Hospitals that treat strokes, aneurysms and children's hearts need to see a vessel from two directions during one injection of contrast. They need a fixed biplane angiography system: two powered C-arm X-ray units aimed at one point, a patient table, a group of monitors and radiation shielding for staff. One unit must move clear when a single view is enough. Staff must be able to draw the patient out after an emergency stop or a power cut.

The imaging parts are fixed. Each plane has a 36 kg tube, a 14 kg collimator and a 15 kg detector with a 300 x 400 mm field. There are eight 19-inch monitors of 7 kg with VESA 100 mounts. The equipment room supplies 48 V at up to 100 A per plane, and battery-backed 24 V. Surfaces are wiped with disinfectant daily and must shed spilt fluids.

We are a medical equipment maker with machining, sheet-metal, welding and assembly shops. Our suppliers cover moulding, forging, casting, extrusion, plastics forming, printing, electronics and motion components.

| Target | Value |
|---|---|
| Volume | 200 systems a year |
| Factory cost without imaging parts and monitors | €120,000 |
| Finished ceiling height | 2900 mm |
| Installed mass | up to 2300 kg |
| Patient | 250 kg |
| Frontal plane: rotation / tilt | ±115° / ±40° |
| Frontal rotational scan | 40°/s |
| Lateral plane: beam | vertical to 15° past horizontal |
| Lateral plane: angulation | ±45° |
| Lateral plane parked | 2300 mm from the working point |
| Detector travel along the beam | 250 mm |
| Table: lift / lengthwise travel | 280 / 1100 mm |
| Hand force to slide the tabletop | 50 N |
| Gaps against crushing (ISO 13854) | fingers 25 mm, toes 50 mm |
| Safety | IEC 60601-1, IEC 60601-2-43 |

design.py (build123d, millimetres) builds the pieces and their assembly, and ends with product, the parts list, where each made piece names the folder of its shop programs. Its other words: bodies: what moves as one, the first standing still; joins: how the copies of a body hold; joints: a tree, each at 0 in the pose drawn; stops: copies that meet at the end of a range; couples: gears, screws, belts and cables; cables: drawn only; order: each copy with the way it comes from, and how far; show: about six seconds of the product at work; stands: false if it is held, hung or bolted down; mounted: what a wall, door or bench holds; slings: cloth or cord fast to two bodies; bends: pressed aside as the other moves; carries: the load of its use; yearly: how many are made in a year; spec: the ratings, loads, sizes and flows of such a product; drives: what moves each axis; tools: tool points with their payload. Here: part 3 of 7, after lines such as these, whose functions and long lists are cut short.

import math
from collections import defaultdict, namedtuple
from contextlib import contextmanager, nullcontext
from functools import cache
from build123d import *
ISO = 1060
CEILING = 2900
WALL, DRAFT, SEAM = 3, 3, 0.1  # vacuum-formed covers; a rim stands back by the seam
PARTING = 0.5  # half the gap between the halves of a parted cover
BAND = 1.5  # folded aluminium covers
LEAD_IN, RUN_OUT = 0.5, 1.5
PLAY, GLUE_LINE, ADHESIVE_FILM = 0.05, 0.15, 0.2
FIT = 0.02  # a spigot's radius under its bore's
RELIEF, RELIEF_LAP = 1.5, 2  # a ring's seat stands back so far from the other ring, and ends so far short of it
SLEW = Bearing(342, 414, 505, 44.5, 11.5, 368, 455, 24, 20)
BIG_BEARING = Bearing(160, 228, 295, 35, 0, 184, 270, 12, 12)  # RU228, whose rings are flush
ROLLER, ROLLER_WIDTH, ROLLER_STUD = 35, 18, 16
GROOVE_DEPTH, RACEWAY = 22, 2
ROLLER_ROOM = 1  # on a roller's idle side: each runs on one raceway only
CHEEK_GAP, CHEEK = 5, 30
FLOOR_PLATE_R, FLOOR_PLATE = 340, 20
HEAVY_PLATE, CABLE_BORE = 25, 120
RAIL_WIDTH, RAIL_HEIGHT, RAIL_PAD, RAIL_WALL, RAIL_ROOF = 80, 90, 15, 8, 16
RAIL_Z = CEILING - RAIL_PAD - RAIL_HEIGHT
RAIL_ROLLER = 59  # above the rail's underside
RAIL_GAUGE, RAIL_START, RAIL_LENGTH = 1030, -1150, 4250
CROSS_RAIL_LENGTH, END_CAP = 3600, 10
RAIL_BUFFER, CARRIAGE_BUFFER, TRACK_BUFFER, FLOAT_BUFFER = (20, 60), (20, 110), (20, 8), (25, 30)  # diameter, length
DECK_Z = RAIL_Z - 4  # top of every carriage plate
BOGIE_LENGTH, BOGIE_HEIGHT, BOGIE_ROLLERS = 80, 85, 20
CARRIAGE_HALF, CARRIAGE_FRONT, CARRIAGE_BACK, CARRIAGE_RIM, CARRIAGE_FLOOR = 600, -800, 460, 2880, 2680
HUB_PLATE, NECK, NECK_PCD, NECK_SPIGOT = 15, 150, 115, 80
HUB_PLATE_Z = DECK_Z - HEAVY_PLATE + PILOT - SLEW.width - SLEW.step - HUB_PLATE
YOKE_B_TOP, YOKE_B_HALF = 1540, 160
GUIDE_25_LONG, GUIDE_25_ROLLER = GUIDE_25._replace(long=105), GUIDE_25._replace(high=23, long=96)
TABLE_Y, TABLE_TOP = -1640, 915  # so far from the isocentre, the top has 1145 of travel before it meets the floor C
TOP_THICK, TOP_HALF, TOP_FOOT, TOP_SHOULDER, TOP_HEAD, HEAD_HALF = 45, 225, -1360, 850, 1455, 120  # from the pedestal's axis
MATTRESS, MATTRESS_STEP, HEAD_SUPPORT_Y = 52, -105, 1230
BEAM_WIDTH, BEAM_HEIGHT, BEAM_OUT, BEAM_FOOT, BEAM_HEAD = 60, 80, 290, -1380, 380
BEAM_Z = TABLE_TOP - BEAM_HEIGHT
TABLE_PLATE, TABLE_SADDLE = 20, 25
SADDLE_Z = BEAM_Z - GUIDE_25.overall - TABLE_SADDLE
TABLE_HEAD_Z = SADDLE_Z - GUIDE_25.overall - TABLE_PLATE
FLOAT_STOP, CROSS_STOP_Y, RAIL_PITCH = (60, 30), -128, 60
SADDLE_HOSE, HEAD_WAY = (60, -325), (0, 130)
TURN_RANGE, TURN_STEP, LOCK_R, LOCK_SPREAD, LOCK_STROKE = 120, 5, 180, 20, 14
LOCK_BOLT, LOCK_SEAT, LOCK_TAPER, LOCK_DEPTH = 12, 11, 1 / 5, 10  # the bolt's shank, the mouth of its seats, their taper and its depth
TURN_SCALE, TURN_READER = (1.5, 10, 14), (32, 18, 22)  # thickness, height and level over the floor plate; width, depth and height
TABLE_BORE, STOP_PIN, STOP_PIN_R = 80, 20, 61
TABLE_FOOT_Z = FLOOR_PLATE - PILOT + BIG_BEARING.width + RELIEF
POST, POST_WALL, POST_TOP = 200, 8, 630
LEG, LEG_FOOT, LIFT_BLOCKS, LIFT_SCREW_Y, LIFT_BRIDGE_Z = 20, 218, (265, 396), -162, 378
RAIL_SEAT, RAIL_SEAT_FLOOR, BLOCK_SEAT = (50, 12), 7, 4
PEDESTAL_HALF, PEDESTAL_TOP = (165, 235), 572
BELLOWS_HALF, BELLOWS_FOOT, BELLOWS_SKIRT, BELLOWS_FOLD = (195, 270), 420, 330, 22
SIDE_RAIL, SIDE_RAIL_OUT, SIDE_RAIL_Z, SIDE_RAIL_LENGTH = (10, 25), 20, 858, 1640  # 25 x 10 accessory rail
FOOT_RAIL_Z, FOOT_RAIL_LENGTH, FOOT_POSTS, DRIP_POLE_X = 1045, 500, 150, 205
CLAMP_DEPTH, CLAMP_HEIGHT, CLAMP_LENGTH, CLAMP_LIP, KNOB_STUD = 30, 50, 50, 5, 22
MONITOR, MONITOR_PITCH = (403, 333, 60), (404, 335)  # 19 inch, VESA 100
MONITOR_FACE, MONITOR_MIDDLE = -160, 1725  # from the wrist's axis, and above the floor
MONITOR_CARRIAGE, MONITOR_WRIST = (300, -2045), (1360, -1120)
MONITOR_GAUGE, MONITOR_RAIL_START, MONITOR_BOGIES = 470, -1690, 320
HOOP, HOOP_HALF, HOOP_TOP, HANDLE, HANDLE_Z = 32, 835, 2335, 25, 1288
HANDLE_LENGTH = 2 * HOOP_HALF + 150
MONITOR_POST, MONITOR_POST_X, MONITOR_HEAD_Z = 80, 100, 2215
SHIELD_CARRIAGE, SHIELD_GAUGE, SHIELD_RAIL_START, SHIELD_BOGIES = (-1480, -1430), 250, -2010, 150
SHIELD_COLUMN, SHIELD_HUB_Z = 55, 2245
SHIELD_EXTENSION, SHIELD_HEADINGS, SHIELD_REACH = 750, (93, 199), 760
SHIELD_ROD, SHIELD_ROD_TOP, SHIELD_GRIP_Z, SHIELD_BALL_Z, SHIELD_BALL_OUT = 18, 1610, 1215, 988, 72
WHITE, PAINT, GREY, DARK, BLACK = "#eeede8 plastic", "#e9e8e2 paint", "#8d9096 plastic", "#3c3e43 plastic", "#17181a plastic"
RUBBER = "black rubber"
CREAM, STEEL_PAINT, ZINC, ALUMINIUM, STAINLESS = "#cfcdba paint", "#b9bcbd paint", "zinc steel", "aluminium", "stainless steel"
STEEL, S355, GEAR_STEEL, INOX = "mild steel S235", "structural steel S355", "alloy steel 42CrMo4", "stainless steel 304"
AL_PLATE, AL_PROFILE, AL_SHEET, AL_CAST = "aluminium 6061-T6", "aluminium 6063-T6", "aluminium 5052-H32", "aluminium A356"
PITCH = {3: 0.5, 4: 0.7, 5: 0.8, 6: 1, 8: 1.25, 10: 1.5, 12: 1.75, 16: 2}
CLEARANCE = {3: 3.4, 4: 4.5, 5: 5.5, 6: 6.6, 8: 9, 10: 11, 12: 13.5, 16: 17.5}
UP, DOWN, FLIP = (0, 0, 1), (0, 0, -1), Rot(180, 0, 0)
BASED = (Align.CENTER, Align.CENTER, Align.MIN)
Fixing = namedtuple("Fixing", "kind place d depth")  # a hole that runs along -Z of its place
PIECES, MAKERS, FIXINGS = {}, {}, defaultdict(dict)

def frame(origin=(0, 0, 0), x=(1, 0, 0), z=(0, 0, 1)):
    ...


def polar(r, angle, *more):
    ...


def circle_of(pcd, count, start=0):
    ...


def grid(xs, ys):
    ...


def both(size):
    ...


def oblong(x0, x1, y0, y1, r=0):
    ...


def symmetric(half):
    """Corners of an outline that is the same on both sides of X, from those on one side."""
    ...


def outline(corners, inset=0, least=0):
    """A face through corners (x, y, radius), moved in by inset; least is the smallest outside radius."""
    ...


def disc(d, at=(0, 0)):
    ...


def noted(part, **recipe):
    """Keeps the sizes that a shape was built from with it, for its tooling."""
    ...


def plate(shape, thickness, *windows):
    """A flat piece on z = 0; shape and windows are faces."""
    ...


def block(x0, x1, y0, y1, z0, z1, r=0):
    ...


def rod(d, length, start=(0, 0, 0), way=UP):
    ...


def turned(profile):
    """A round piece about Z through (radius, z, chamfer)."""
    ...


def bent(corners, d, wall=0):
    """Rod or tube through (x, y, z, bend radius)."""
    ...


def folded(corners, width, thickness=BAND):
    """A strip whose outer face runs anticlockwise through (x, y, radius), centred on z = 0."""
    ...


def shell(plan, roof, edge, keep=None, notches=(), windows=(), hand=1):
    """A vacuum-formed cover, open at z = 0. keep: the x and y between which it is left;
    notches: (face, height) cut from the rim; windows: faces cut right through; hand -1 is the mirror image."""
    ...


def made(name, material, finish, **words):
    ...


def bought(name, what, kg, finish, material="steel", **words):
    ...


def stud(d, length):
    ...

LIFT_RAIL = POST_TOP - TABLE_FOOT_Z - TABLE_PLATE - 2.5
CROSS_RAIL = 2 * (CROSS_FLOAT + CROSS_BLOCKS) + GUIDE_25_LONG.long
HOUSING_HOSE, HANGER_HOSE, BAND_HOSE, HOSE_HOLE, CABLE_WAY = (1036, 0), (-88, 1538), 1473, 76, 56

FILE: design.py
@bought("Proximity sensor", "capacitive proximity sensor 24 V, flat, break contact, senses through plastic", 0.04, DARK, "PA6")
def make_proximity_sensor():
    return block(-20, 20, -13, 13, 0, 10, 2)


# Rotation, orbit and angulation move tube and collimator across the beam, where a floating cover cannot yield. So their walls sense a body 50 before they
# touch it. With 20 ms to react, the tube's far corner stands after 12 at 25 deg/s, and after 28 at the 45 deg/s of a scan, which follows a slow test run.
SENSOR_FOIL = 1.5


def sensor_foil(length, width):
    return block(*both(length / 2), *both(width / 2), 0, SENSOR_FOIL, 5)


@bought("Wall sensor", "self-adhesive capacitive proximity sensor 24 V, 160 x 120, break contact, senses 50 through plastic", 0.04, "#b5763a plastic", "PC")
def make_wall_sensor():
    return sensor_foil(160, 120)


@bought("Nose sensor", "self-adhesive capacitive proximity sensor 24 V, 80 x 80, break contact, senses 50 through plastic", 0.015, "#b5763a plastic", "PC")
def make_nose_sensor():
    return sensor_foil(80, 80)


ARM_SENSOR = (720, 44)


@bought("Arm sensor", "self-adhesive capacitive proximity sensor 24 V, 720 x 44, break contact, senses 50 through plastic", 0.06, "#b5763a plastic", "PC")
def make_arm_sensor():
    return sensor_foil(*ARM_SENSOR)


# ---------------------------------------------------------------- Ceiling rails and carriages
RAIL_GROOVE = (RAIL_ROLLER - ROLLER / 2 - RACEWAY - GLUE_LINE, RAIL_ROLLER + ROLLER / 2 + ROLLER_ROOM + RACEWAY + GLUE_LINE)
RAIL_RIM = [(-RAIL_WIDTH / 2, 0), (RAIL_WIDTH / 2, 0), (RAIL_WIDTH / 2, RAIL_GROOVE[0]), (RAIL_WIDTH / 2 - GROOVE_DEPTH, RAIL_GROOVE[0]),
            (RAIL_WIDTH / 2 - GROOVE_DEPTH, RAIL_GROOVE[1]), (RAIL_WIDTH / 2, RAIL_GROOVE[1]), (RAIL_WIDTH / 2, RAIL_HEIGHT), (-RAIL_WIDTH / 2, RAIL_HEIGHT),
            (-RAIL_WIDTH / 2, 50), (4 - RAIL_WIDTH / 2, 50), (4 - RAIL_WIDTH / 2, 40), (-RAIL_WIDTH / 2, 40)]
RAIL_CELLS = [[p[:2] for p in oblong(RAIL_WALL - RAIL_WIDTH / 2, RAIL_WIDTH / 2 - GROOVE_DEPTH - RAIL_WALL, *ys)] for ys in ((RAIL_WALL, 36), (54, RAIL_HEIGHT - RAIL_ROOF))]
RAIL_END_SCREWS = [(24, 28), (-5, RAIL_HEIGHT - RAIL_ROOF / 2)]


def extrusion(rim, cells, length):
    """A length of one section along Z, centred."""
    with BuildPart() as part:
        extrude(Face(outline(rim).outer_wire(), [outline(cell).outer_wire() for cell in cells]), length / 2, dir=UP, both=True)
    return noted(part.part, rim=rim, cells=cells)


def flat_bar(width, height, length):
    return extrusion([p[:2] for p in oblong(*both(width / 2), *both(height / 2))], [], length)


def square_tube(size, wall, length):
    rim = oblong(*both(size / 2), *both(size / 2), 2 * wall)
    return noted(plate(outline(rim), length, outline(rim, wall)), size=size, wall=wall)


def round_tube(d, wall, length):
    return noted(plate(disc(d), length, disc(d - 2 * wall)), d=d, wall=wall)


@made("Ceiling rail", AL_PROFILE, ALUMINIUM)
def make_ceiling_rail():
    return extrusion(RAIL_RIM, RAIL_CELLS, RAIL_LENGTH)


@made("Cross rail", AL_PROFILE, ALUMINIUM)
def make_cross_rail():
    return extrusion(RAIL_RIM, RAIL_CELLS, CROSS_RAIL_LENGTH)


@made("Ceiling rail raceway", "spring steel", "steel")
def make_ceiling_rail_raceway():
    return flat_bar(ROLLER_WIDTH, RACEWAY, RAIL_LENGTH)


@made("Cross rail raceway", "spring steel", "steel")
def make_cross_rail_raceway():
    return flat_bar(ROLLER_WIDTH, RACEWAY, CROSS_RAIL_LENGTH)


@made("Rail end cap", STEEL, "black paint")
def make_rail_end_cap():
    return plate(outline(oblong(*both(RAIL_WIDTH / 2), 0, RAIL_HEIGHT, 3)), END_CAP)


@made("Rail pad", STEEL, ZINC)
def make_rail_pad():
    return plate(outline(oblong(-80, 80, -35, 35, 6)), RAIL_PAD)


@made("Bogie", S355, ZINC)
def make_bogie():
    return block(*both(BOGIE_LENGTH / 2), 0, BOGIE_HEIGHT, 0, CHEEK)


@bought("Drag brake", "spring-loaded drag brake, 40 N", 0.25, DARK)
def make_drag_brake():  # its pad bears at x = 0
    with BuildPart() as part:
        add(block(-45, -4, -20, 20, 0, 32, 4))
        add(block(-4, 0, -15, 15, 9, 29))
    return part.part


@made("Carriage deck", S355, STEEL_PAINT)
def make_carriage_deck():
    windows = [outline(oblong(*xs, *ys, 40)) for xs, ys in (((-380, -240), (-470, -270)), ((275, 380), (-470, -270)), ((-380, -260), (-170, 250)), ((260, 380), (-30, 250)))]
    return plate(outline(oblong(-480, 480, -740, 400, 30)), HEAVY_PLATE, disc(CABLE_BORE), *windows)


@made("Hub plate", S355, STEEL_PAINT)
def make_hub_plate():
    return plate(disc(SLEW.outer_pcd + 30), HUB_PLATE, *(disc(90, at) for at in circle_of(280, 4, 45)), *(disc(8, at) for at in circle_of(280, 4)))


NECK_HEIGHT = HUB_PLATE_Z - ISO - YOKE_B_TOP


@made("Neck", "steel C45", "black paint")
def make_neck():
    spigot, bore = NECK_SPIGOT / 2 - FIT, 30
    return turned([(bore, -6, 1), (spigot, -6, LEAD_IN), (spigot, 0), (NECK / 2, 0, 1), (NECK / 2, NECK_HEIGHT, 1), (spigot, NECK_HEIGHT),
                   (spigot, NECK_HEIGHT + 6, LEAD_IN), (bore, NECK_HEIGHT + 6, 1)])


HOSE_INLET, HOSE_ELBOW, ELBOW_DROP, COWL = (-300, -690), (300, -690), 66, (56, 116)


HATCH, HATCH_LAP = (-205, 240, 385, 600), 30  # the opening under the electrics, as the cover is drawn
FIXED_FLOOR = (-430, 365, 748)  # its sides and its front edge: it keeps the hoses, their cowls and the hatch


def carriage_cover(ys, opening):
    """Half of it, drawn upside down. The halves part at the neck and slide off along the rails, with all hoses in place."""
    slots = [(outline(oblong(s * (RAIL_GAUGE / 2 - 57), s * (RAIL_GAUGE / 2 + 47), -900, 900, 11)), CARRIAGE_RIM - RAIL_Z + 5) for s in (-1, 1)]
    return shell(oblong(*both(CARRIAGE_HALF), -CARRIAGE_BACK, -CARRIAGE_FRONT, 52), CARRIAGE_RIM - CARRIAGE_FLOOR, 40, (*both(1000), *ys), slots, [opening])


@made("Carriage cover front", "ABS", WHITE)
def make_carriage_cover_front():  # with it off, the travel's gearmotor and the front bogies' screws lie open
    left, right, front = FIXED_FLOOR
    return carriage_cover((PARTING, 1000), outline(oblong(left, right, -30, front, 20)))


@made("Carriage cover rear", "ABS", WHITE)
def make_carriage_cover_rear():
    return carriage_cover((-1000, -PARTING), disc(NECK + 10))


@made("Carriage floor", "ABS", WHITE)
def make_carriage_floor():  # flush in the front cover
    left, right, front = FIXED_FLOOR
    with BuildSketch() as plan:
        add(outline([(left, 0), (right, 0), (right, front, 20), (left, front, 20)], PARTING))
        Circle(NECK / 2 + 5, mode=Mode.SUBTRACT)
    return plate(plan.face(), WALL, outline(oblong(*HATCH, 20)), *(disc(70, (x, -y)) for x, y in (HOSE_INLET, HOSE_ELBOW)))


@made("Carriage hatch", AL_SHEET, PAINT)
def make_carriage_hatch():
    return plate(outline(oblong(*HATCH, 1), -HATCH_LAP), BAND)


def hose_cowl(reach, tail):
    """Open toward -X; it hangs upside down under the carriage."""
    half, deep = COWL
    return shell(symmetric([(-reach - 70, half), (tail, half, half - 1)]), deep, 44, (-reach, tail, -half, half))


@made("Hose inlet", "ABS", WHITE)
def make_hose_inlet():
    return hose_cowl(120, 170)


@made("Hose elbow", "ABS", WHITE)
def make_hose_elbow():
    return hose_cowl(70, 58)


CLIP_STUD = [{"male": True, "d": 10, "pitch": PITCH[10], "from": [0, 0, -WALL], "to": [0, 0, -WALL - 16]}]


def hose_clip(d):
    """Round a hose along X. Its neck passes through the cover at z = 0 and bears on a steel post of the deck."""
    with BuildPart() as part:
        add(turned([(0, -WALL - 16), (5, -WALL - 16, 0.6), (5, -WALL), (10, -WALL), (10, ELBOW_DROP - d / 2 - 1), (0, ELBOW_DROP - d / 2 - 1)]))
        add(rod(d + 8, 24, (-12, 0, ELBOW_DROP), (1, 0, 0)))
        add(rod(d, 24, (-12, 0, ELBOW_DROP), (1, 0, 0)), mode=Mode.SUBTRACT)
    return part.part


@bought("Inlet clip", "steel conduit clamp for a hose of 80, stud M10", 0.25, ZINC, threads=CLIP_STUD)
def make_inlet_clip():
    return hose_clip(80)


@bought("Elbow clip", "steel conduit clamp for a hose of 70, stud M10", 0.22, ZINC, threads=CLIP_STUD)
def make_elbow_clip():
    return hose_clip(70)


OUTLETS, OUTLET_DROP, OUTLET_PLATE = ((-1680, 690), (1170, 2980)), 150, 8
HOSE_ROD, HOSE_RING = 22, 100
HOSE_ROD_PATH = [(-1575, 560, CEILING - 40), (-1575, 560, 2655, 70), (-1305, -370, 2655)]
# The floor stand's hose comes down behind the parked ceiling C and runs forward inside its arc, on a rod of its own
STAND_ROD, STAND_ROD_RINGS = 30, (2600, 1780)
STAND_ROD_PATH = [(1280, 3190, CEILING - OUTLET_PLATE), (1280, 3190, 2420, 100), (830, 3040, 2100, 100), (600, 2850, 2100, 100), (600, 1740, 2100)]
ROD_SWIVEL = "ceiling swivel on a thrust bearing, with a clamp socket for a tube of 22"


@made("Outlet plate", STEEL, PAINT)
def make_outlet_plate():
    return plate(disc(270), OUTLET_PLATE, disc(90), *(disc(CLEARANCE[8], at) for at in circle_of(236, 4)))  # M8 ceiling bolts


@made("Ceiling outlet", "ABS", WHITE)
def make_ceiling_outlet():
    return shell(oblong(-95, 95, -95, 95, 94), OUTLET_DROP - OUTLET_PLATE, 14, windows=[disc(HOSE_RING - 10)])


@made("Hose rod", STEEL, PAINT)
def make_hose_rod():
    return bent(HOSE_ROD_PATH, HOSE_ROD, 2)


@made("Stand hose rod", STEEL, PAINT)
def make_stand_hose_rod():
    return bent(STAND_ROD_PATH, STAND_ROD, 3)

@made("Rod foot", STEEL, PAINT)
def make_rod_foot():
    return plate(outline(oblong(-60, 60, -60, 60, 12)), OUTLET_PLATE, *(disc(CLEARANCE[10], at) for at in grid(both(42), both(42))))  # M10 ceiling bolts


@bought("Swivel flange", ROD_SWIVEL, 0.45, PAINT)
def make_swivel_flange():  # drawn upside down; M8 ceiling bolts
    with BuildPart() as part:
        add(plate(outline(oblong(-45, 45, -22, 22, 20)), 8, *(disc(CLEARANCE[8], (x, 0)) for x in both(33))))
        add(turned([(0, 8), (20, 8), (20, 34, 2), (0, 34)]))
        add(swivel_spindle(PLAY), mode=Mode.SUBTRACT)
    return part.part


def swivel_spindle(play=0):
    return turned([(0, 4 - play), (15 + play, 4 - play), (15 + play, 10 + play), (10 + play, 10 + play), (10 + play, 35), (0, 35)])


@bought("Swivel socket", ROD_SWIVEL, 0.2, PAINT)
def make_swivel_socket():
    with BuildPart() as part:
        add(swivel_spindle())
        add(turned([(0, 35), (15, 35, 1), (15, 80, 1), (HOSE_ROD / 2, 80), (HOSE_ROD / 2, 40), (0, 40)]))
    return part.part


@made("Hose ring", STEEL, PAINT)
def make_hose_ring():
    return round_tube(HOSE_RING, 5, 22)


# ---------------------------------------------------------------- Table, about the pedestal's axis
LEG_AT = POST / 2 + RAIL_SEAT_FLOOR + GUIDE_25_ROLLER.overall  # the blocks' faces
LEG_INSIDE = LEG_AT - BLOCK_SEAT


@made("Table floor plate", STEEL, STEEL_PAINT)
def make_table_floor_plate():
    anchors = [disc(CLEARANCE[16], at) for at in grid(both(250), both(290))]
    return plate(outline(oblong(-300, 300, -340, 340, 80)), FLOOR_PLATE, disc(TABLE_BORE), *anchors, *(disc(9, at) for at in grid(both(250), both(150))))  # the small holes hold it down for milling


@made("Turn stop", S355, ZINC)
def make_turn_stop():  # fills the angle that the stop pin may not enter
    half = 180 - TURN_RANGE - math.degrees(math.asin(STOP_PIN / 2 / STOP_PIN_R))
    with BuildSketch() as sector:
        Circle(STOP_PIN_R + 17)
        Circle(STOP_PIN_R - 17, mode=Mode.SUBTRACT)
        add(outline([(0, 0), polar(200, -half), polar(200, half)]), mode=Mode.INTERSECT)
    return plate(sector.face(), HEAVY_PLATE)


@bought("Stop pin", "hardened dowel pin ISO 8734, 20 x 40", 0.1, "steel")
def make_stop_pin():
    return turned([(0, 0), (STOP_PIN / 2, 0, 1), (STOP_PIN / 2, 2 * TABLE_PLATE, 1), (0, 2 * TABLE_PLATE)])


@made("Bearing spacer", INOX, STAINLESS)
def make_bearing_spacer():  # on the inner ring only, so that the post's foot clears the outer one
    return plate(disc(BIG_BEARING.race - 2 * RELIEF_LAP), RELIEF, disc(BIG_BEARING.bore))


@made("Post foot", S355, STEEL_PAINT)
def make_post_foot():
    return plate(outline(oblong(-150, 150, -222, 215, 30)), TABLE_PLATE, disc(TABLE_BORE))


@made("Post", S355, STEEL_PAINT)
def make_post():
    return square_tube(POST, POST_WALL, POST_TOP - TABLE_FOOT_Z - TABLE_PLATE)


TURN_LOCK = "solenoid index bolt 24 V 12 W, spring-applied, 12 across with a taper of 1:5, for 8 kN of side load, with a contact that closes when it is home"
LOCK_COLLAR = (11, 15)


@bought("Turn lock", TURN_LOCK, 0.55, DARK)
def make_turn_lock():  # the collar's chamber goes 1 deeper than the bolt does, so that the spring bears on the taper
    top, bore, floor, roof = TABLE_FOOT_Z - FLOOR_PLATE, LOCK_BOLT / 2 + PLAY, LOCK_COLLAR[0] - 1, LOCK_COLLAR[1] + LOCK_STROKE
    return turned([(bore, 1), (28, 1, 1), (28, top), (0, top), (0, roof), (9 + PLAY, roof), (9 + PLAY, floor), (bore, floor)])


@bought("Lock bolt", TURN_LOCK, 0.022, "steel")
def make_lock_bolt():
    tip, shank, (low, high) = 1 - LOCK_DEPTH, (LOCK_BOLT - LOCK_SEAT) / LOCK_TAPER, LOCK_COLLAR
    return turned([(0, tip), ((LOCK_SEAT + tip * LOCK_TAPER) / 2, tip, 1), (LOCK_BOLT / 2, shank), (LOCK_BOLT / 2, low), (9, low), (9, high), (0, high)])


@bought("Turn scale", "absolute magnetic scale ring, bore 295", 0.09, BLACK)
def make_turn_scale():  # bonded round the bearing's fixed ring
    bore = BIG_BEARING.outside + 2 * PLAY
    return plate(disc(bore + 2 * TURN_SCALE[0]), TURN_SCALE[1], disc(bore))


@bought("Turn encoder", "absolute read head 24 V with CAN, 0.01 deg on its scale ring", 0.04, DARK, "aluminium")
def make_turn_encoder():  # it hangs under the post's foot and reads toward -Y
    width, depth, height = TURN_READER
    return block(*both(width / 2), 0, depth, -height, 0, 2)


def grooved(blank, axis, width, depth):
    """With a seat milled along the axis in its top face; the flanks carry the table's tipping moment past the guide's screws."""
    top, sizes = blank.bounding_box().max.Z, (both(1000), both(width / 2 + FIT))
    with BuildPart() as part:
        add(blank)
        add(block(*sizes[axis == "Y"], *sizes[axis == "X"], top - depth, top), mode=Mode.SUBTRACT)
    return noted(part.part, groove=(axis, width + 2 * FIT, depth))


@made("Rail seat", STEEL, STEEL_PAINT)
def make_rail_seat():  # both are milled after welding, parallel to each other
    return grooved(block(*both(LIFT_RAIL / 2), *both(RAIL_SEAT[0] / 2), 0, RAIL_SEAT[1]), "X", GUIDE_25_ROLLER.rail, RAIL_SEAT[1] - RAIL_SEAT_FLOOR)


def lift_leg(hand):
    """X along the table, Y up, its seat toward the post."""
    heel = LIFT_BRIDGE_Z + HEAVY_PLATE
    side = [(60, LEG_FOOT, 8), (60, 560, 60), (205, TABLE_HEAD_Z - 25, 8), (205, TABLE_HEAD_Z), (-205, TABLE_HEAD_Z), (-205, heel), (-85, heel, 12), (-85, LEG_FOOT, 8)]
    tooling = [disc(9, (hand * x, z)) for x, z in ((-170, 470), (-170, 660), (100, 660), (-62, 250))]
    return grooved(plate(outline([(hand * c[0], *c[1:]) for c in side]), LEG, *tooling), "Y", GUIDE_25_ROLLER.block, BLOCK_SEAT)


@made("Lift leg right", S355, STEEL_PAINT)
def make_lift_leg_right():
    return lift_leg(1)


@made("Lift leg left", S355, STEEL_PAINT)
def make_lift_leg_left():
    return lift_leg(-1)


@made("Lift bridge", S355, STEEL_PAINT)
def make_lift_bridge():
    return plate(outline(oblong(*both(LEG_INSIDE + LEG), -35, 35, 3)), HEAVY_PLATE, disc(34))


@made("Table head", S355, STEEL_PAINT)
def make_table_head():
    return plate(outline(oblong(-172, 172, -247, 247, 28)), TABLE_PLATE, outline(oblong(-134, 134, -106, 106, 10)))


@made("Saddle", S355, PAINT)
def make_saddle():
    x, y = SADDLE_HOSE
    tail = [(x - 60, -300, 15), (x - 60, y - 60, 45), (x + 60, y - 60, 45), (x + 60, -300, 15)]
    half = math.ceil(CROSS_RAIL / 2)
    return plate(outline([(-half, 235, 20), (-half, -300, 20), *tail, (half, -300, 20), (half, 235, 20)]), TABLE_SADDLE, disc(HOSE_HOLE, SADDLE_HOSE))


CROSS_STOP, LONG_STOP = 30, 45  # their heights


@made("Cross float stop", STEEL, ZINC)
def make_cross_float_stop():
    return block(*both(FLOAT_STOP[0] / 2), *both(FLOAT_STOP[1] / 2), 0, CROSS_STOP)


@made("Long float stop", STEEL, ZINC)
def make_long_float_stop():
    return block(*both(FLOAT_STOP[0] / 2), *both(FLOAT_STOP[1] / 2), 0, LONG_STOP)


PEDESTAL_PLAN = oblong(-100, 710, *both(PEDESTAL_HALF[1]))  # X is the height
PEDESTAL_KEEP = (FLOOR_PLATE + 4, PEDESTAL_TOP, -300, 300)


@made("Pedestal cover left", "ABS", "#d5d3cf plastic")
def make_pedestal_cover_left():
    return shell(PEDESTAL_PLAN, PEDESTAL_HALF[0], 30, PEDESTAL_KEEP)


@made("Pedestal cover right", "ABS", "#d5d3cf plastic")
def make_pedestal_cover_right():
    return shell(PEDESTAL_PLAN, PEDESTAL_HALF[0], 30, PEDESTAL_KEEP)


BELLOWS_PLAN, BELLOWS_COLLAR, BELLOWS_WALL = oblong(*both(BELLOWS_HALF[0]), *both(BELLOWS_HALF[1]), 50), 15, 1.5


@bought("Bellows", "rectangular bellows 390 x 540 of coated fabric, with flange and collar", 1.5, BLACK, "fabric")
def make_bellows():  # its flange is screwed to the lift and its collar bonded into the apron, which stays on the pedestal, so it folds as the table moves
    top = TABLE_HEAD_Z + TABLE_PLATE
    folds = round((top - BELLOWS_FOOT) / BELLOWS_FOLD)
    levels = [(BELLOWS_FOOT - 20, BELLOWS_COLLAR), (BELLOWS_FOOT + 1, BELLOWS_COLLAR)]
    levels += [(BELLOWS_FOOT + (top - BELLOWS_FOOT) * k / (2 * folds), 0 if k % 2 else 19) for k in range(1, 2 * folds + 1)]
    with BuildPart() as part:
        for wall, mode in ((0, Mode.ADD), (BELLOWS_WALL, Mode.SUBTRACT)):
            loft([Pos(0, 0, z) * outline(BELLOWS_PLAN, inset + wall) for z, inset in levels], ruled=True, mode=mode)
        add(Pos(0, 0, top) * plate(outline(BELLOWS_PLAN, 19), 3, outline(BELLOWS_PLAN, 41)))
    return part.part


@made("Bellows apron", AL_SHEET, "#c9c6c3 paint")
def make_bellows_apron():
    x, y, r = (size - BELLOWS_COLLAR + BAND for size in (*BELLOWS_HALF, 50))
    return folded([(PARTING, -y), (x, -y, r), (x, y, r), (PARTING, y)], BELLOWS_FOOT - BELLOWS_SKIRT)


@made("Top beam", AL_PROFILE, PAINT)
def make_top_beam():
    half = BEAM_WIDTH / 2
    rim = [(-half, 0), (half, 0), (half, 44), (half - 3, 46), (half - 3, 52), (half, 54), (half, BEAM_HEIGHT - 8), (half - 8, BEAM_HEIGHT), (-half, BEAM_HEIGHT)]
    return extrusion(rim, [[p[:2] for p in oblong(6 - half, half - 10, 12, BEAM_HEIGHT - 8)]], BEAM_HEAD - BEAM_FOOT)


@made("Top cross bar", AL_PLATE, PAINT)
def make_top_cross_bar():
    return flat_bar(100, 20, 2 * (BEAM_OUT - BEAM_WIDTH))


@made("Foot board", AL_PLATE, PAINT)
def make_foot_board():
    half = [(BEAM_OUT + 6, BEAM_Z - 6, 5), (BEAM_OUT + 6, TABLE_TOP + 6, 10)]
    lower = [(BEAM_OUT - 75, BEAM_Z + 18, 5), (BEAM_OUT - 66, BEAM_Z - 6, 5)]
    return plate(outline([*lower, *half, *((-x, y, r) for x, y, r in (*half[::-1], *lower[::-1]))]), 15)


@bought("Tabletop", "carbon-fibre tabletop 2815 x 450 with threaded inserts", 16, "#1d1e20 plastic", "phenolic laminate")
def make_tabletop():
    half = [(TOP_FOOT, TOP_HALF, 10), (TOP_SHOULDER, TOP_HALF, 100), (TOP_SHOULDER + 180, HEAD_HALF, 100), (TOP_HEAD, HEAD_HALF, 60)]
    with BuildPart() as part:
        extrude(outline(symmetric(half)), TOP_THICK, dir=UP)
        chamfer(part.faces().sort_by(Axis.Z)[0].edges(), 8)
    return part.part


@bought("Mattress", "covered foam mattress 2815 x 580 x 52", 5, "#4b4c52 cloth", "foam")
def make_mattress():
    half = [(TOP_FOOT - 15, BEAM_OUT, 25), (MATTRESS_STEP, BEAM_OUT, 25), (MATTRESS_STEP, TOP_HALF + 10, 20), (TOP_SHOULDER + 90, TOP_HALF + 10, 40),
            (TOP_SHOULDER + 180, HEAD_HALF, 60), (TOP_HEAD, HEAD_HALF, 60)]
    with BuildPart() as part:
        extrude(outline(symmetric(half)), MATTRESS, dir=UP)
        fillet(part.faces().sort_by(Axis.Z)[-1].edges(), 14)
    return part.part


@bought("Head support", "carbon-fibre head support", 0.7, BLACK, "phenolic laminate")
def make_head_support():
    with BuildPart() as part:
        cradle = [(-118, 175), (-112, 0, 85), (112, 0, 85), (118, 175), (110, 175), (104, 8, 77), (-104, 8, 77), (-110, 175)]
        extrude(Plane.XZ * outline(cradle), 95, both=True)
        add(block(-85, 85, -60, 60, 0, 5, 10))
        extrude(Plane.YZ * outline([(-95, -5), (95, -5), (95, 60, 60), (45, 170, 45), (-55, 170, 45), (-95, 60, 60)]), 130, both=True, mode=Mode.INTERSECT)
    return part.part


@made("Side rail", INOX, STAINLESS)
def make_side_rail():
    return flat_bar(*SIDE_RAIL, SIDE_RAIL_LENGTH)


@made("Foot rail", INOX, STAINLESS)
def make_foot_rail():
    return flat_bar(*SIDE_RAIL, FOOT_RAIL_LENGTH)


@made("Cable rail", INOX, STAINLESS)
def make_cable_rail():
    return flat_bar(*SIDE_RAIL, 650)


CABLE_RAIL_AT = (-690, 600)


@made("Cable rail arm", AL_PLATE, ALUMINIUM)
def make_cable_rail_arm():  # X along the table, Y up
    y, z = CABLE_RAIL_AT
    return plate(outline([(-250, SADDLE_Z), (y, SADDLE_Z, 30), (y, z - 14), (y + 25, z - 14, 4), (y + 25, SADDLE_Z - 28, 15), (-250, SADDLE_Z - 28, 4)]), 15)


@made("Rail stand-off", "stainless steel 303", STAINLESS)
def make_rail_stand_off():
    return turned([(3.3, 0, 0.3), (8, 0, LEAD_IN), (8, SIDE_RAIL_OUT, LEAD_IN), (3.3, SIDE_RAIL_OUT, 0.3)])


@made("Foot post", AL_PLATE, PAINT)
def make_foot_post():
    return plate(outline(oblong(-15, 15, BEAM_Z + 24, FOOT_RAIL_Z + SIDE_RAIL[1] / 2, 3)), 10)


@made("Rail clamp", AL_PROFILE, PAINT)
def make_rail_clamp():  # takes the 25 x 10 accessory rail, whose back lies at x = 0; its lips pass the stand-offs
    thick, top = SIDE_RAIL[0], SIDE_RAIL[1] / 2
    slot = [(-CLAMP_LIP, 8.7), (-0.4, 8.7), (-0.4, top), (thick, top), (thick, -top - 0.4), (-0.4, -top - 0.4), (-0.4, -8.7), (-CLAMP_LIP, -8.7)]
    rim = [(-CLAMP_LIP, -30), (CLAMP_DEPTH, -30), (CLAMP_DEPTH, CLAMP_HEIGHT - 30), (-CLAMP_LIP, CLAMP_HEIGHT - 30), *slot]
    return extrusion(rim, [], CLAMP_LENGTH)


def buffer(d, length):
    return turned([(0, -10), (4, -10, 0.6), (4, 0), (d / 2, 0), (d / 2, length, 1), (0, length)])


@bought("Rail buffer", "stop buffer 20 x 60: rubber head on a steel shank, stud M8", 0.09, RUBBER, threads=stud(8, 10))
def make_rail_buffer():
    return buffer(*RAIL_BUFFER)


@bought("Carriage buffer", "stop buffer 20 x 110: rubber head on a steel shank, stud M8", 0.2, RUBBER, threads=stud(8, 10))
def make_carriage_buffer():
    return buffer(*CARRIAGE_BUFFER)


@bought("Track buffer", "stop buffer 20 x 8: rubber on a steel base, stud M8", 0.015, RUBBER, threads=stud(8, 10))
def make_track_buffer():
    return buffer(*TRACK_BUFFER)


@bought("Rail lever", "clamping lever M6 x 10", 0.04, BLACK, "PA6", threads=stud(6, 10))
def make_rail_lever():  # it closes the foot end of a side rail, so that no clamp slides off
    with BuildPart() as part:
        add(turned([(0, -10), (3, -10, 0.6), (3, 0), (7, 0), (8, 36, 2), (0, 36)]))
        add(block(0, 50, -6, 6, 26, 34, 5))
    return part.part


@bought("Float buffer", "stop buffer 25 x 30: rubber on a steel base, stud M8", 0.03, RUBBER, threads=stud(8, 10))
def make_float_buffer():
    return buffer(*FLOAT_BUFFER)


@bought("Clamp knob", "star knob M6 x 22", 0.02, BLACK, "PA6", threads=stud(6, KNOB_STUD))
def make_clamp_knob():
    with BuildPart() as part:
        add(turned([(0, -KNOB_STUD), (3, -KNOB_STUD, 0.6), (3, 0), (7, 0), (7, 10), (17, 12), (17, 22, 2), (0, 22)]))
        with PolarLocations(20, 6):
            Cylinder(6, 30, align=BASED, mode=Mode.SUBTRACT)
    return part.part


DRIP_POLE, DRIP_TOP, DRIP_OUT, DRIP_COLLARS = 20, 1975, 16, (1716, 1914)


@made("Pole holder", AL_PLATE, PAINT)
def make_pole_holder():
    return block(0, 2 * DRIP_OUT + 4, -30, 28, *both(CLAMP_LENGTH / 2))


@made("Drip pole", INOX, STAINLESS)
def make_drip_pole():
    return round_tube(DRIP_POLE, 2, DRIP_TOP - FOOT_RAIL_Z + 28)


@bought("Pole collar", "clamp collar for a 20 tube", 0.03, BLACK, "PA6")
def make_pole_collar():
    return turned([(DRIP_POLE / 2, 0), (15, 0, 2), (15, 32, 2), (DRIP_POLE / 2, 32)])


@made("Drip hook", INOX, STAINLESS)
def make_drip_hook():
    return bent([(DRIP_POLE / 2, 0, 0), (55, 0, 0, 14), (55, 0, -36, 14), (90, 0, -36, 14), (90, 0, -4)], 5)


# Control modules: a formed shell on an extruded shelf. X outward from the clamp, Y up from the rail's middle, Z along the rail
MODULE_DEPTH, MODULE_HEIGHT, MODULE_SLOPE, SHELF, SHELF_LEAD = 178, 44, 11, 8, 125
MODULES = {"Stand": (-585, 266), "Collimator": (-787, 125), "Screen": (-957, 205), "Float": (-1110, 90)}  # place along the table, length
DESK = frame((0, 10, 0), polar(1, -MODULE_SLOPE, 0), polar(1, 90 - MODULE_SLOPE, 0))  # on the shelf: X down its slope


def module_shelf(name):
    slope = [tuple((DESK * Pos(x, 0, z)).position)[:2] for x, z in ((20, -SHELF), (MODULE_DEPTH, -SHELF), (MODULE_DEPTH, 0), (0, 0))]
    return extrusion([(0, -28), (slope[0][0], -28), *slope], [], MODULES[name][1])


def module_shell(name):
    return shell(oblong(1, MODULE_DEPTH, *both(MODULES[name][1] / 2)), MODULE_HEIGHT, 8)


@made("Stand module", "ABS", WHITE)
def make_stand_module():
    return module_shell("Stand")


@made("Stand module shelf", AL_PROFILE, PAINT)
def make_stand_module_shelf():
    return module_shelf("Stand")


@made("Collimator module", "ABS", WHITE)
def make_collimator_module():
    return module_shell("Collimator")


@made("Collimator module shelf", AL_PROFILE, PAINT)
def make_collimator_module_shelf():
    return module_shelf("Collimator")


@made("Screen module", "ABS", WHITE)
def make_screen_module():
    return module_shell("Screen")


@made("Screen module shelf", AL_PROFILE, PAINT)
def make_screen_module_shelf():
    return module_shelf("Screen")


@made("Float module", "ABS", WHITE)
def make_float_module():
    return module_shell("Float")


@made("Float module shelf", AL_PROFILE, PAINT)
def make_float_module_shelf():
    return module_shelf("Float")


@bought("Joystick", "two-axis joystick with dead-man key, 24 V", 0.12, WHITE, "ABS", threads=stud(12, 10))
def make_joystick():
    return turned([(0, -10), (6, -10), (6, 0), (24, 0), (22, 8), (12, 16), (13, 45), (17, 60), (17, 78, 4), (0, 78)])


@bought("Small joystick", "collimator joystick 24 V", 0.05, BLACK, "ABS", threads=stud(12, 10))
def make_small_joystick():
    return turned([(0, -10), (6, -10), (6, 0), (17, 0), (15, 6), (6, 14), (10, 24), (10, 42, 3), (0, 42)])


@bought("Mushroom handle", "mushroom handle with release switch, 24 V", 0.15, WHITE, "ABS", threads=stud(12, 10))
def make_mushroom_handle():
    return turned([(0, -10), (6, -10), (6, 0), (26, 0), (23, 20), (27, 42), (35, 54), (35, 70, 7), (0, 70)])


@bought("Stop button", "emergency stop button, two break contacts", 0.03, "#b01c1c plastic", "ABS", threads=stud(12, 10))
def make_stop_button():
    return turned([(0, -10), (6, -10), (6, SEAM), (12, SEAM), (12, 8, 2), (0, 8)])


@bought("Pivot key", "guarded push button 24 V, make contact", 0.02, GREY, "ABS", threads=stud(12, 10))
def make_pivot_key():  # it alone draws the turn lock's bolts
    return turned([(0, -10), (6, -10), (6, 0), (10, 0), (10, 4, 1), (7.5, 4), (7.5, 2.5), (0, 2.5)])


@bought("Touch screen", "touch screen 7 inch, 24 V, with CAN", 0.3, "#7d8189 plastic", "glass")
def make_touch_screen():
    return block(-58, 58, -76, 76, 0, 3, 5)


@bought("Hand switch", "exposure hand switch in its holder", 0.2, GREY, "ABS")
def make_hand_switch():
    with BuildPart() as part:
        extrude(outline([(0, -28), (46, -28, 10), (64, 100, 16), (20, 116, 16), (14, 24, 10), (0, 22)]), 20, dir=UP, both=True)
        fillet(part.faces().filter_by(Plane.XY).edges(), 3)
    return part.part


# Lower radiation skirt: X along the table, Y up
SKIRT_ENDS, SKIRT_HEM, SKIRT_BAND_FOOT, SKIRT_THICK, SKIRT_BAR = (-400, 450, 1015), 70, 652, 5, (15, 40)
SKIRT_HANGER = 5
SKIRT_TOP = SIDE_RAIL_Z + SKIRT_BAR[1] / 2


@made("Skirt bar", AL_PLATE, ALUMINIUM)
def make_skirt_bar():
    return flat_bar(*SKIRT_BAR, SKIRT_ENDS[2] - SKIRT_ENDS[0])


@bought("Skirt panel", "lead-rubber skirt panel 0.5 mm Pb, covered", 4, "#a9aaa8 cloth", "fabric")
def make_skirt_panel():
    return plate(outline(oblong(*SKIRT_ENDS[:2], SKIRT_HEM, SKIRT_BAND_FOOT, 12)), SKIRT_THICK)


@bought("Skirt band", "lead-rubber skirt top 0.5 mm Pb, covered", 1.4, "#747471 cloth", "fabric")
def make_skirt_band():
    return plate(outline(oblong(*SKIRT_ENDS[:2], SKIRT_BAND_FOOT, SKIRT_TOP - 50)), SKIRT_THICK)


@bought("Skirt wing", "lead-rubber skirt wing 0.5 mm Pb, covered", 3, "#9c9d9b cloth", "fabric")
def make_skirt_wing():
    return plate(outline(oblong(SKIRT_ENDS[1] + 6, SKIRT_ENDS[2], SKIRT_HEM, SKIRT_TOP - 50, 45)), SKIRT_THICK)


@bought("Skirt flap", "lead-rubber top shield 0.5 mm Pb, folded down", 2, "#5f5f5c cloth", "fabric")
def make_skirt_flap():
    return plate(outline([(480, 445, 50), (1160, 425, 50), (1030, SKIRT_TOP - 50, 60), (530, SKIRT_TOP - 50, 60)]), SKIRT_THICK)


SKIRT_BOW = (630, 945)


@made("Skirt hanger", INOX, STAINLESS)
def make_skirt_hanger():
    return plate(outline(oblong(*both(15), SKIRT_TOP - 85, SKIRT_TOP, 5)), SKIRT_HANGER)


@made("Flap bow", INOX, STAINLESS)
def make_flap_bow():
    a, b = SKIRT_BOW
    return plate(outline(oblong(a - 14, b + 14, 650, SKIRT_TOP - 30, 14)), 4, outline(oblong(a + 14, b - 14, 672, SKIRT_TOP - 50, 8)))


# ---------------------------------------------------------------- Monitors, about the wrist's axis
MONITOR_BACK, MONITOR_BAR = MONITOR_FACE + MONITOR[2], (10, 130)
HOOP_CLAMP, HOOP_CLAMP_GAP, HOOP_SEAT = (26, 64, 80), 2, 32.5  # a half's back from the hoop's axis, its width and length; the seat takes the coated tube at its largest
HOOP_X = MONITOR_BACK + MONITOR_BAR[0] + HOOP_CLAMP[0]
MONITOR_REACH = math.dist(MONITOR_CARRIAGE, MONITOR_WRIST)
MONITOR_HEADING = math.degrees(math.atan2(MONITOR_WRIST[1] - MONITOR_CARRIAGE[1], MONITOR_WRIST[0] - MONITOR_CARRIAGE[0]))
LIGHT_DECK = 20
LIGHT_DECK_Z = DECK_Z - LIGHT_DECK
MONITOR_TRAY_FLOOR, MONITOR_SLEEVE = 2746, 338
HEAD_PLAN, HEAD_SEAM, HEAD_COVER, HEAD_TRAY = oblong(-125, 175, -92, 92, 35), MONITOR_HEAD_Z + LIGHT_DECK + 2, 38, 76
LAMP, LAMP_Z, HOLDER_Y = (40, 35), 2120, 660  # a lamp's diameter and length
LAMP_WAYS = (MONITOR_MIDDLE + MONITOR_PITCH[1] / 2 + HOOP_CLAMP[2] / 2 + 8, LAMP_Z + LAMP[1] / 2)
MONITOR_ARM = "spring-balanced ceiling arm for 130 kg with a cable way; each joint has a friction brake and end stops"
MONITOR_PINS = ((85, 2540), (MONITOR_REACH - 55, 2465))


def across(d, width, at):
    """A cylinder along Y, centred on (x, z)."""
    return rod(d, width, (at[0], -width / 2, at[1]), (0, 1, 0))


@made("Monitor deck", S355, STEEL_PAINT)
def make_monitor_deck():
    windows = [outline(oblong(-130, 130, *ys, 30)) for ys in ((-290, -130), (130, 290))]
    return plate(outline(oblong(*both(MONITOR_GAUGE / 2 - 35), *both(MONITOR_BOGIES + 64), 24)), LIGHT_DECK, *windows, disc(52, (0, -MONITOR_SLEEVE)))


def monitor_carriage_cover(ys, *holes):
    """Half of it; the halves close round the arm's flange."""
    return shell(oblong(-255, 255, -394, 394, 30), DECK_Z - MONITOR_TRAY_FLOOR, 16, (*both(500), *ys), windows=[disc(176), *holes])


@made("Monitor carriage cover left", "ABS", WHITE)
def make_monitor_carriage_cover_left():
    return monitor_carriage_cover((PARTING, 500), disc(52, (0, MONITOR_SLEEVE)))


@made("Monitor carriage cover right", "ABS", WHITE)
def make_monitor_carriage_cover_right():
    return monitor_carriage_cover((-500, -PARTING))


@bought("Monitor arm flange", MONITOR_ARM, 9, "steel")
def make_monitor_arm_flange():
    return turned([(0, 2480), (45, 2480, 1), (45, LIGHT_DECK_Z - 34), (85, LIGHT_DECK_Z - 34, 3), (85, LIGHT_DECK_Z), (0, LIGHT_DECK_Z)])


@bought("Monitor arm shoulder", MONITOR_ARM, 12, PAINT)
def make_monitor_arm_shoulder():
    with BuildPart() as part:
        add(block(-108, 120, -108, 108, 2425, 2705, 45))
        fillet(part.faces().filter_by(Plane.XY).edges(), 14)
        add(rod(90 + 2 * PLAY, 230, (0, 0, 2480 - PLAY)), mode=Mode.SUBTRACT)
        add(block(55, 125, *both(72 + PLAY), 2420, 2655), mode=Mode.SUBTRACT)
        add(across(30 + 2 * PLAY, 180 + 2 * PLAY, MONITOR_PINS[0]), mode=Mode.SUBTRACT)
    return part.part


@bought("Monitor spring arm", MONITOR_ARM, 25, PAINT)
def make_monitor_spring_arm():
    root, (tip, level) = MONITOR_PINS
    beam = [(root[0], 72, 2440, 2640), (400, 70, 2440, 2610), (MONITOR_REACH - 200, 66, 2410, 2550), (MONITOR_REACH - 96, 60, 2404, 2538)]
    with BuildPart() as part:
        loft([Plane.YZ.offset(x) * outline(oblong(-half, half, z0, z1, 30)) for x, half, z0, z1 in beam], ruled=True)
        add([across(30, 180, root), across(20, 80, (tip, level)), across(44, 50, (tip, level)), block(tip - 45, tip, -25, 25, level - 22, level + 22)])
    return part.part


@bought("Monitor arm wrist", MONITOR_ARM, 5, PAINT)
def make_monitor_arm_wrist():
    tip, level = MONITOR_PINS[1]
    with BuildPart() as part:
        add(Pos(MONITOR_REACH, 0) * turned([(0, 2290), (42, 2290), (42, 2370), (78, 2405), (78, 2545, 20), (0, 2545)]))
        add(rod(60 + 2 * PLAY, 150 + PLAY, (MONITOR_REACH, 0, 2290)), mode=Mode.SUBTRACT)
        add([block(tip - 30, tip + 23, *both(25 + PLAY), level - 32, level + 32), across(20 + 2 * PLAY, 80 + 2 * PLAY, (tip, level))], mode=Mode.SUBTRACT)
    return part.part


@bought("Monitor arm pin", MONITOR_ARM, 4, "steel")
def make_monitor_arm_pin():
    z = MONITOR_HEAD_Z + LIGHT_DECK
    return turned([(0, z), (54, z), (54, z + 26, 2), (30, z + 26), (30, 2440, 1), (0, 2440)])


@made("Monitor head plate", STEEL, PAINT)
def make_monitor_head_plate():
    return plate(outline(oblong(-65, MONITOR_POST_X + 55, -62, 62, 20)), LIGHT_DECK, disc(52, (MONITOR_POST_X, 0)))


@made("Monitor head cover", "ABS", WHITE)
def make_monitor_head_cover():
    return shell(HEAD_PLAN, HEAD_COVER, 16, windows=[disc(114)])


def monitor_head_tray(hand):
    """Half of it; the halves close round the post."""
    room = MONITOR_POST / 2 + 4
    return shell(HEAD_PLAN, HEAD_TRAY, 16, (*both(500), PARTING, 500), windows=[outline(oblong(MONITOR_POST_X - room, MONITOR_POST_X + room, -room, room, 11))], hand=hand)


@made("Monitor head tray right", "ABS", WHITE)
def make_monitor_head_tray_right():
    return monitor_head_tray(1)


@made("Monitor head tray left", "ABS", WHITE)
def make_monitor_head_tray_left():
    return monitor_head_tray(-1)


@made("Monitor post", STEEL, PAINT)
def make_monitor_post():
    return square_tube(MONITOR_POST, 4, MONITOR_HEAD_Z - HANDLE_Z + 35)


@made("Monitor stub", STEEL, PAINT)
def make_monitor_stub():
    return square_tube(50, 3, MONITOR_POST_X - MONITOR_POST / 2 - MONITOR_BACK - MONITOR_BAR[0])


@made("Handle stub", STEEL, PAINT)
def make_handle_stub():
    return square_tube(50, 3, MONITOR_POST_X - MONITOR_POST / 2 - HOOP_X - 33)


@made("Monitor bar", S355, PAINT)
def make_monitor_bar():
    shoulder, high, low = 1.5 * MONITOR_PITCH[0] + 70, MONITOR_BAR[1] / 2, HOOP_CLAMP[2] / 2
    half = [(shoulder, high, 20), (shoulder + 60, low, 20), (HOOP_HALF + HOOP_CLAMP[1] / 2, low, 3)]
    return plate(outline(symmetric([*((-x, y, r) for x, y, r in half[::-1]), *half])), MONITOR_BAR[0])


@bought("Monitor", "medical monitor 19 inch, VESA 100", 6.5, BLACK, "ABS")
def make_monitor():
    width, height, depth = MONITOR
    with BuildPart() as part:
        add(block(*both(width / 2), *both(height / 2), depth - 35, depth, 4))
        add(block(*both(width / 2 - 45), *both(height / 2 - 40), 0, depth - 35, 25))
        add(block(*both(width / 2 - 13), *both(height / 2 - 16), depth - 4, depth), mode=Mode.SUBTRACT)
    return part.part


@bought("Screen glass", "anti-glare front glass 376 x 300", 0.5, "#0b0c0e plastic", "glass")
def make_screen_glass():
    return block(*both(MONITOR[0] / 2 - 13.5), *both(MONITOR[1] / 2 - 16.5), 0, 2)


@made("Hoop", STEEL, "#85888d paint")
def make_hoop():
    foot, shoulder = HANDLE_Z + HANDLE / 2 + 4, HOOP_TOP - 85
    return bent([(HOOP_X, -HOOP_HALF, foot), (HOOP_X, -HOOP_HALF, shoulder, 100), (HOOP_X, 0, HOOP_TOP + 50, 3500), (HOOP_X, HOOP_HALF, shoulder, 100), (HOOP_X, HOOP_HALF, foot)], HOOP, 2)


@made("Hoop clamp", AL_PLATE, PAINT)
def make_hoop_clamp():  # one half, with its back on z = 0 and the hoop along X; four screws draw two of them across their gap
    back, width, length = HOOP_CLAMP
    with BuildPart() as part:
        add(block(*both(length / 2), *both(width / 2), 0, back - HOOP_CLAMP_GAP / 2))
        add(rod(HOOP_SEAT, length, (-length / 2, 0, back + (HOOP_SEAT - HOOP) / 2), (1, 0, 0)), mode=Mode.SUBTRACT)
    return part.part


@bought("Ready lamp", "two-part ring lamp for tube 32, green LED 24 V 1 W", 0.03, "#7fe6a0 plastic", "PC")
def make_ready_lamp():
    (d, length), bore = LAMP, HOOP / 2 + GLUE_LINE
    return turned([(bore, 0), (d / 2, 0, 1), (d / 2, length, 1), (bore, length)])


@made("Handle", STEEL, "#85888d paint")
def make_handle():
    return round_tube(HANDLE, 2, HANDLE_LENGTH)


def tube_plug(d, wall=2):
    """Its three ribs are 0.8 over the bore."""
    core, rib = d / 2 - wall - 0.6, d / 2 - wall + 0.4
    ribs = [corner for z in (-12, -8, -4) for corner in ((core, z), (rib, z + 2), (rib, z + 3), (core, z + 3))]
    return turned([(0, -12), *ribs, (core, 0), (d / 2, 0), (d / 2, 5, 2.5), (0, 5)])


@bought("Handle plug", "ribbed rubber plug for tube 25 x 2", 0.006, GREY, "EPDM rubber")
def make_handle_plug():
    return tube_plug(HANDLE)


@bought("Pole plug", "ribbed rubber plug for tube 20 x 2", 0.004, GREY, "EPDM rubber")
def make_pole_plug():
    return tube_plug(DRIP_POLE)


@bought("Rod plug", "ribbed rubber plug for tube 22 x 2", 0.005, GREY, "EPDM rubber")
def make_rod_plug():
    return tube_plug(HOSE_ROD)


@bought("Stand rod plug", "ribbed rubber plug for tube 30 x 3", 0.008, GREY, "EPDM rubber")
def make_stand_rod_plug():
    return tube_plug(STAND_ROD, 3)


@bought("Tube tee", "tee clamp for tubes 32 and 25", 0.2, GREY, "aluminium")
def make_tube_tee():
    with BuildPart() as part:
        Cylinder(20, 60, align=BASED)
        add(rod(HANDLE + 10, 56, (0, -28, 0), (0, 1, 0)))
        add(rod(HANDLE, 56, (0, -28, 0), (0, 1, 0)), mode=Mode.SUBTRACT)
        add(rod(HOOP, 60, (0, 0, HANDLE / 2 + 4)), mode=Mode.SUBTRACT)
    return part.part


@bought("Handle box", "clamp-on key box 24 V for the monitor arm's brakes", 0.6, WHITE, "ABS")
def make_handle_box():
    with BuildPart() as part:
        extrude(Plane.YZ * outline(oblong(-80, 80, -52, 38, 30)), 33, both=True)
        for y in both(48):
            add(rod(26, 8, (-33, y, -26), (-1, 0, 0)))
        add(rod(HANDLE, 160, (0, -80, 0), (0, 1, 0)), mode=Mode.SUBTRACT)
    return part.part


@bought("Handle holder", "clamp-on holder for the monitors' remote control, for tube 25", 0.1, BLACK, "ABS")
def make_handle_holder():
    with BuildPart() as part:
        extrude(Plane.YZ.offset(HANDLE / 2) * outline(oblong(*both(36), *both(36), 10)), 26)
        add(rod(HANDLE + 6, 24, (0, -12, 0), (0, 1, 0)))
        add(rod(HANDLE, 72, (0, -36, 0), (0, 1, 0)), mode=Mode.SUBTRACT)
        add(block(HANDLE / 2 + 6, HANDLE / 2 + 23, *both(25), -30, 36, 3), mode=Mode.SUBTRACT)
    return part.part


# ---------------------------------------------------------------- Upper shield
SHIELD_ARM = "jointed spring arm for a lead-acrylic shield, with friction brakes and end stops in its joints"
SHIELD_PINS, SHIELD_EYES, SHIELD_WRIST_Z = ((40, 1966), (SHIELD_REACH - 48, 1682)), (84, 76), 1622
SHIELD_PANE_HEADING, SHIELD_PANE_TILT = 5.5, 5
SHIELD_PANE = [(250, 300, 40), (-250, 300, 40), (-250, -175, 30), (-60, -175, 60), (50, -250, 150), (85, -425, 25), (250, -425, 40)]


@made("Shield deck", S355, PAINT)
def make_shield_deck():
    return plate(outline(oblong(*both(SHIELD_GAUGE / 2 - 35), *both(SHIELD_BOGIES + 45), 15)), LIGHT_DECK, disc(SHIELD_COLUMN + 0.2))


@made("Shield column", STEEL, CREAM)
def make_shield_column():
    return round_tube(SHIELD_COLUMN, 4, DECK_Z - 4 - SHIELD_HUB_Z + 90)


@bought("Shield arm hub", SHIELD_ARM, 3, CREAM)
def make_shield_arm_hub():
    with BuildPart() as part:
        add(block(-40, 95, -40, 40, 2125, SHIELD_HUB_Z, 39.9))
        fillet(part.faces().sort_by(Axis.Z)[0].edges(), 8)
        add(rod(40, 85, (60, 0, SHIELD_HUB_Z)))
        add(rod(40, 127, (0, 0, 1998)))
        add(rod(SHIELD_COLUMN, 90, (0, 0, SHIELD_HUB_Z - 90)), mode=Mode.SUBTRACT)
    return part.part


@bought("Shield extension arm", SHIELD_ARM, 4.5, CREAM)
def make_shield_extension_arm():
    with BuildPart() as part:
        add(rod(62, 124.9, (0, 0, 2000)))
        add(rod(62, 92, (SHIELD_EXTENSION, 0, 2030)))
        extrude(Plane.YZ * outline(oblong(-20, 20, 2054, 2118, 8)), SHIELD_EXTENSION, dir=(1, 0, 0))
        add(rod(40 + 2 * PLAY, 130, (0, 0, 1999)), mode=Mode.SUBTRACT)
        add(rod(36 + 2 * PLAY, 80, (SHIELD_EXTENSION, 0, 2030)), mode=Mode.SUBTRACT)
    return part.part


def shield_fork(barrel, end):
    """A swivel's barrel with the fork for one end of the spring arm."""
    (x, z), d = SHIELD_PINS[end], SHIELD_EYES[end]
    with BuildPart() as part:
        add(barrel)
        add(frame((x, -31, z), z=(0, 1, 0)) * turned([(0, 0), (d / 2, 0, 5), (d / 2, 62, 5), (0, 62)]))
        add([across(d + 1, 24 + 2 * PLAY, (x, z)), across(20 + 2 * PLAY, 50 + 2 * PLAY, (x, z))], mode=Mode.SUBTRACT)
    return part.part


@bought("Shield arm knuckle", SHIELD_ARM, 1.4, CREAM)
def make_shield_arm_knuckle():
    return shield_fork(turned([(0, 1940), (29, 1940, 6), (29, 2029.9), (18, 2029.9), (18, 2105, 1), (0, 2105)]), 0)

@bought("Shield spring arm", SHIELD_ARM, 3.3, CREAM)
def make_shield_spring_arm():
    (x0, z0), (x1, z1) = SHIELD_PINS
    with BuildPart() as part:
        extrude(Plane.XZ * outline([(x0 + 14, z0 + 36), (x0 - 14, z0 - 36), (x1 - 12, z1 - 31), (x1 + 12, z1 + 31)]), 24, both=True)
        for at, d in zip(SHIELD_PINS, SHIELD_EYES):
            add(across(d + 1, 50, at), mode=Mode.SUBTRACT)
            add([across(d, 24, at), across(20, 50, at)])
        extrude(Plane.XZ * outline([(x0 + 10, z0 + 26), (x0 - 10, z0 - 26), (x1 - 10, z1 - 26), (x1 + 10, z1 + 26)]), 12, both=True)
    return part.part


@bought("Shield arm wrist", SHIELD_ARM, 0.8, CREAM)
def make_shield_arm_wrist():
    z = SHIELD_WRIST_Z + SEAM
    return shield_fork(Pos(SHIELD_REACH, 0) * turned([(0, z + 30), (8 + PLAY, z + 30), (8 + PLAY, z), (23, z), (23, 1705, 8), (0, 1705)]), 1)


@bought("Shield arm socket", SHIELD_ARM, 0.5, CREAM)
def make_shield_arm_socket():
    z, bore = SHIELD_WRIST_Z, SHIELD_ROD / 2
    return turned([(0, SHIELD_ROD_TOP), (bore, SHIELD_ROD_TOP), (bore, 1515), (14, 1515), (27, 1570), (32, 1570), (32, z, 3), (8, z), (8, z + 30, 1), (0, z + 30)])


@bought("Hand strap", "pull strap with hook and eye bolt M8", 0.15, GREY, "PA6", threads=stud(8, 12))
def make_hand_strap():
    loop = [(0, -72, 7), (-52, -290, 41), (52, -290, 41)]
    with BuildPart() as part:
        add(turned([(0, -12), (4, -12), (4, 0), (10, 0), (10, 14), (0, 14)]))
        extrude(Plane.XZ * outline(oblong(-19, 19, 10, 112, 18)), 4, both=True)
        extrude(Plane.XZ * outline(oblong(-19, 19, 10, 112, 18), 6), 4, both=True, mode=Mode.SUBTRACT)
        for inset, mode in ((0, Mode.ADD), (5, Mode.SUBTRACT)):
            extrude(Plane.XZ * outline([(x, -z, r) for x, z, r in loop], inset), 11, both=True, mode=mode)
    return part.part


@made("Shield rod", INOX, STAINLESS)
def make_shield_rod():
    return bent([(0, 0, SHIELD_ROD_TOP), (0, 0, SHIELD_BALL_Z, 40), (SHIELD_BALL_OUT + 16, 0, SHIELD_BALL_Z)], SHIELD_ROD)


@bought("Rod grip", "clamp-on grip for an 18 rod", 0.1, BLACK, "PA6")
def make_rod_grip():
    with BuildPart() as part:
        Cylinder(14, 24)
        add(frame(x=(0, 1, 0), z=(1, 0, 0)) * turned([(0, 0), (7, 0), (7, 24), (14, 34), (14, 60, 6), (0, 60)]))
        Cylinder(SHIELD_ROD / 2, 24, mode=Mode.SUBTRACT)
    return part.part


@bought("Shield ball clamp", "ball clamp for an 18 rod, with flange", 0.4, STAINLESS)
def make_shield_ball_clamp():
    """Its flange lies on the pane at z = 0; the rod comes in level."""
    with BuildPart() as part:
        add(turned([(0, 0), (46, 0), (46, -8, 2), (24, -8), (18, -30, 3), (0, -30)]))
        add(Pos(0, 0, -9) * Rot(-SHIELD_PANE_TILT, 0, 0) * rod(SHIELD_ROD, 40, way=DOWN), mode=Mode.SUBTRACT)
    return part.part


@bought("Shield pane", "lead-acrylic shield 0.5 mm Pb, 500 x 725 x 12", 5.5, "#a8682a plastic", "acrylic")
def make_shield_pane():
    return plate(outline(SHIELD_PANE), 12)


# ---------------------------------------------------------------- Putting pieces in place
Copy = namedtuple("Copy", "name piece place body")
COPIES, BODIES, STEPS, NAMED = defaultdict(list), defaultdict(list, room=[]), [[]], {}
JOINS, JOINTS, STOPS, COUPLES, DRIVES, TOOLS, MOUNTED, BENDS = ([] for _ in range(8))
ALONG_X, ALONG_Y, BACK_X, BACK_Y = (1, 0, 0), (0, 1, 0), (-1, 0, 0), (0, -1, 0)
BUTTON, SUNK = "ISO7380", "ISO10642"


def point(place, local=(0, 0, 0)):
    return [round(v, 3) for v in (place * Pos(*local)).position]


def heading(place, local=UP):
    return [round(v, 6) for v in (place * Pos(*local)).position - place.position]


def sided(side):
    """Leaves a frame as it is on the +Z side, and turns it over for the other."""
    return Location() if side > 0 else FLIP


def add_copy(maker, place, body):
    name = getattr(maker, "name", maker)
    copy = Copy(f"{name}-{len(COPIES[name]) + 1}", name, place, body)
    COPIES[name].append(copy)
    BODIES[body].append(copy.name)
    return copy


def step(parts, place, way=UP, travel=60):
    STEPS[-1].append({"put": [part.name for part in parts], "from": heading(place, way), "travel": round(travel)})
    return parts


def put(maker, place, body, way=UP, travel=60, **joined):
    """One copy, which comes from way in its own frame; weld=, glue= and the like name what it is joined to."""
    copy, = step([add_copy(maker, place, body)], place, way, travel)
    JOINS.extend([copy.name, other.name, how] for how, others in joined.items() for other in ([others] if isinstance(others, Copy) else others))
    return copy


@contextmanager
def group(name, place, way=UP, travel=100):
    """What is put inside is built aside first and goes in as one."""
    STEPS.append([])
    yield
    steps = STEPS.pop()
    STEPS[-1] += [{"group": name, "steps": steps}, {"put": [f"@{name}"], "from": heading(place, way), "travel": round(travel)}]


def fix(part, kind, place, d, depth):
    """A hole in every copy of this piece."""
    local = part.place.inverse() * place
    way, middle = heading(local), point(local, (0, 0, -depth / 2))
    if kind in ("plain", "tap through"):
        way = max(way, [-v for v in way])
    FIXINGS[part.piece].setdefault((kind, d, *(round(v, 1) for v in (*middle, *way))), Fixing(kind, local, d, depth))


def tap(part, place, d, engaged, room):
    blind = engaged + 2 * PITCH[d]
    fix(part, *(("tap", place, d, blind) if blind + 2 * PITCH[d] + d < room else ("tap through", place, d, room)))
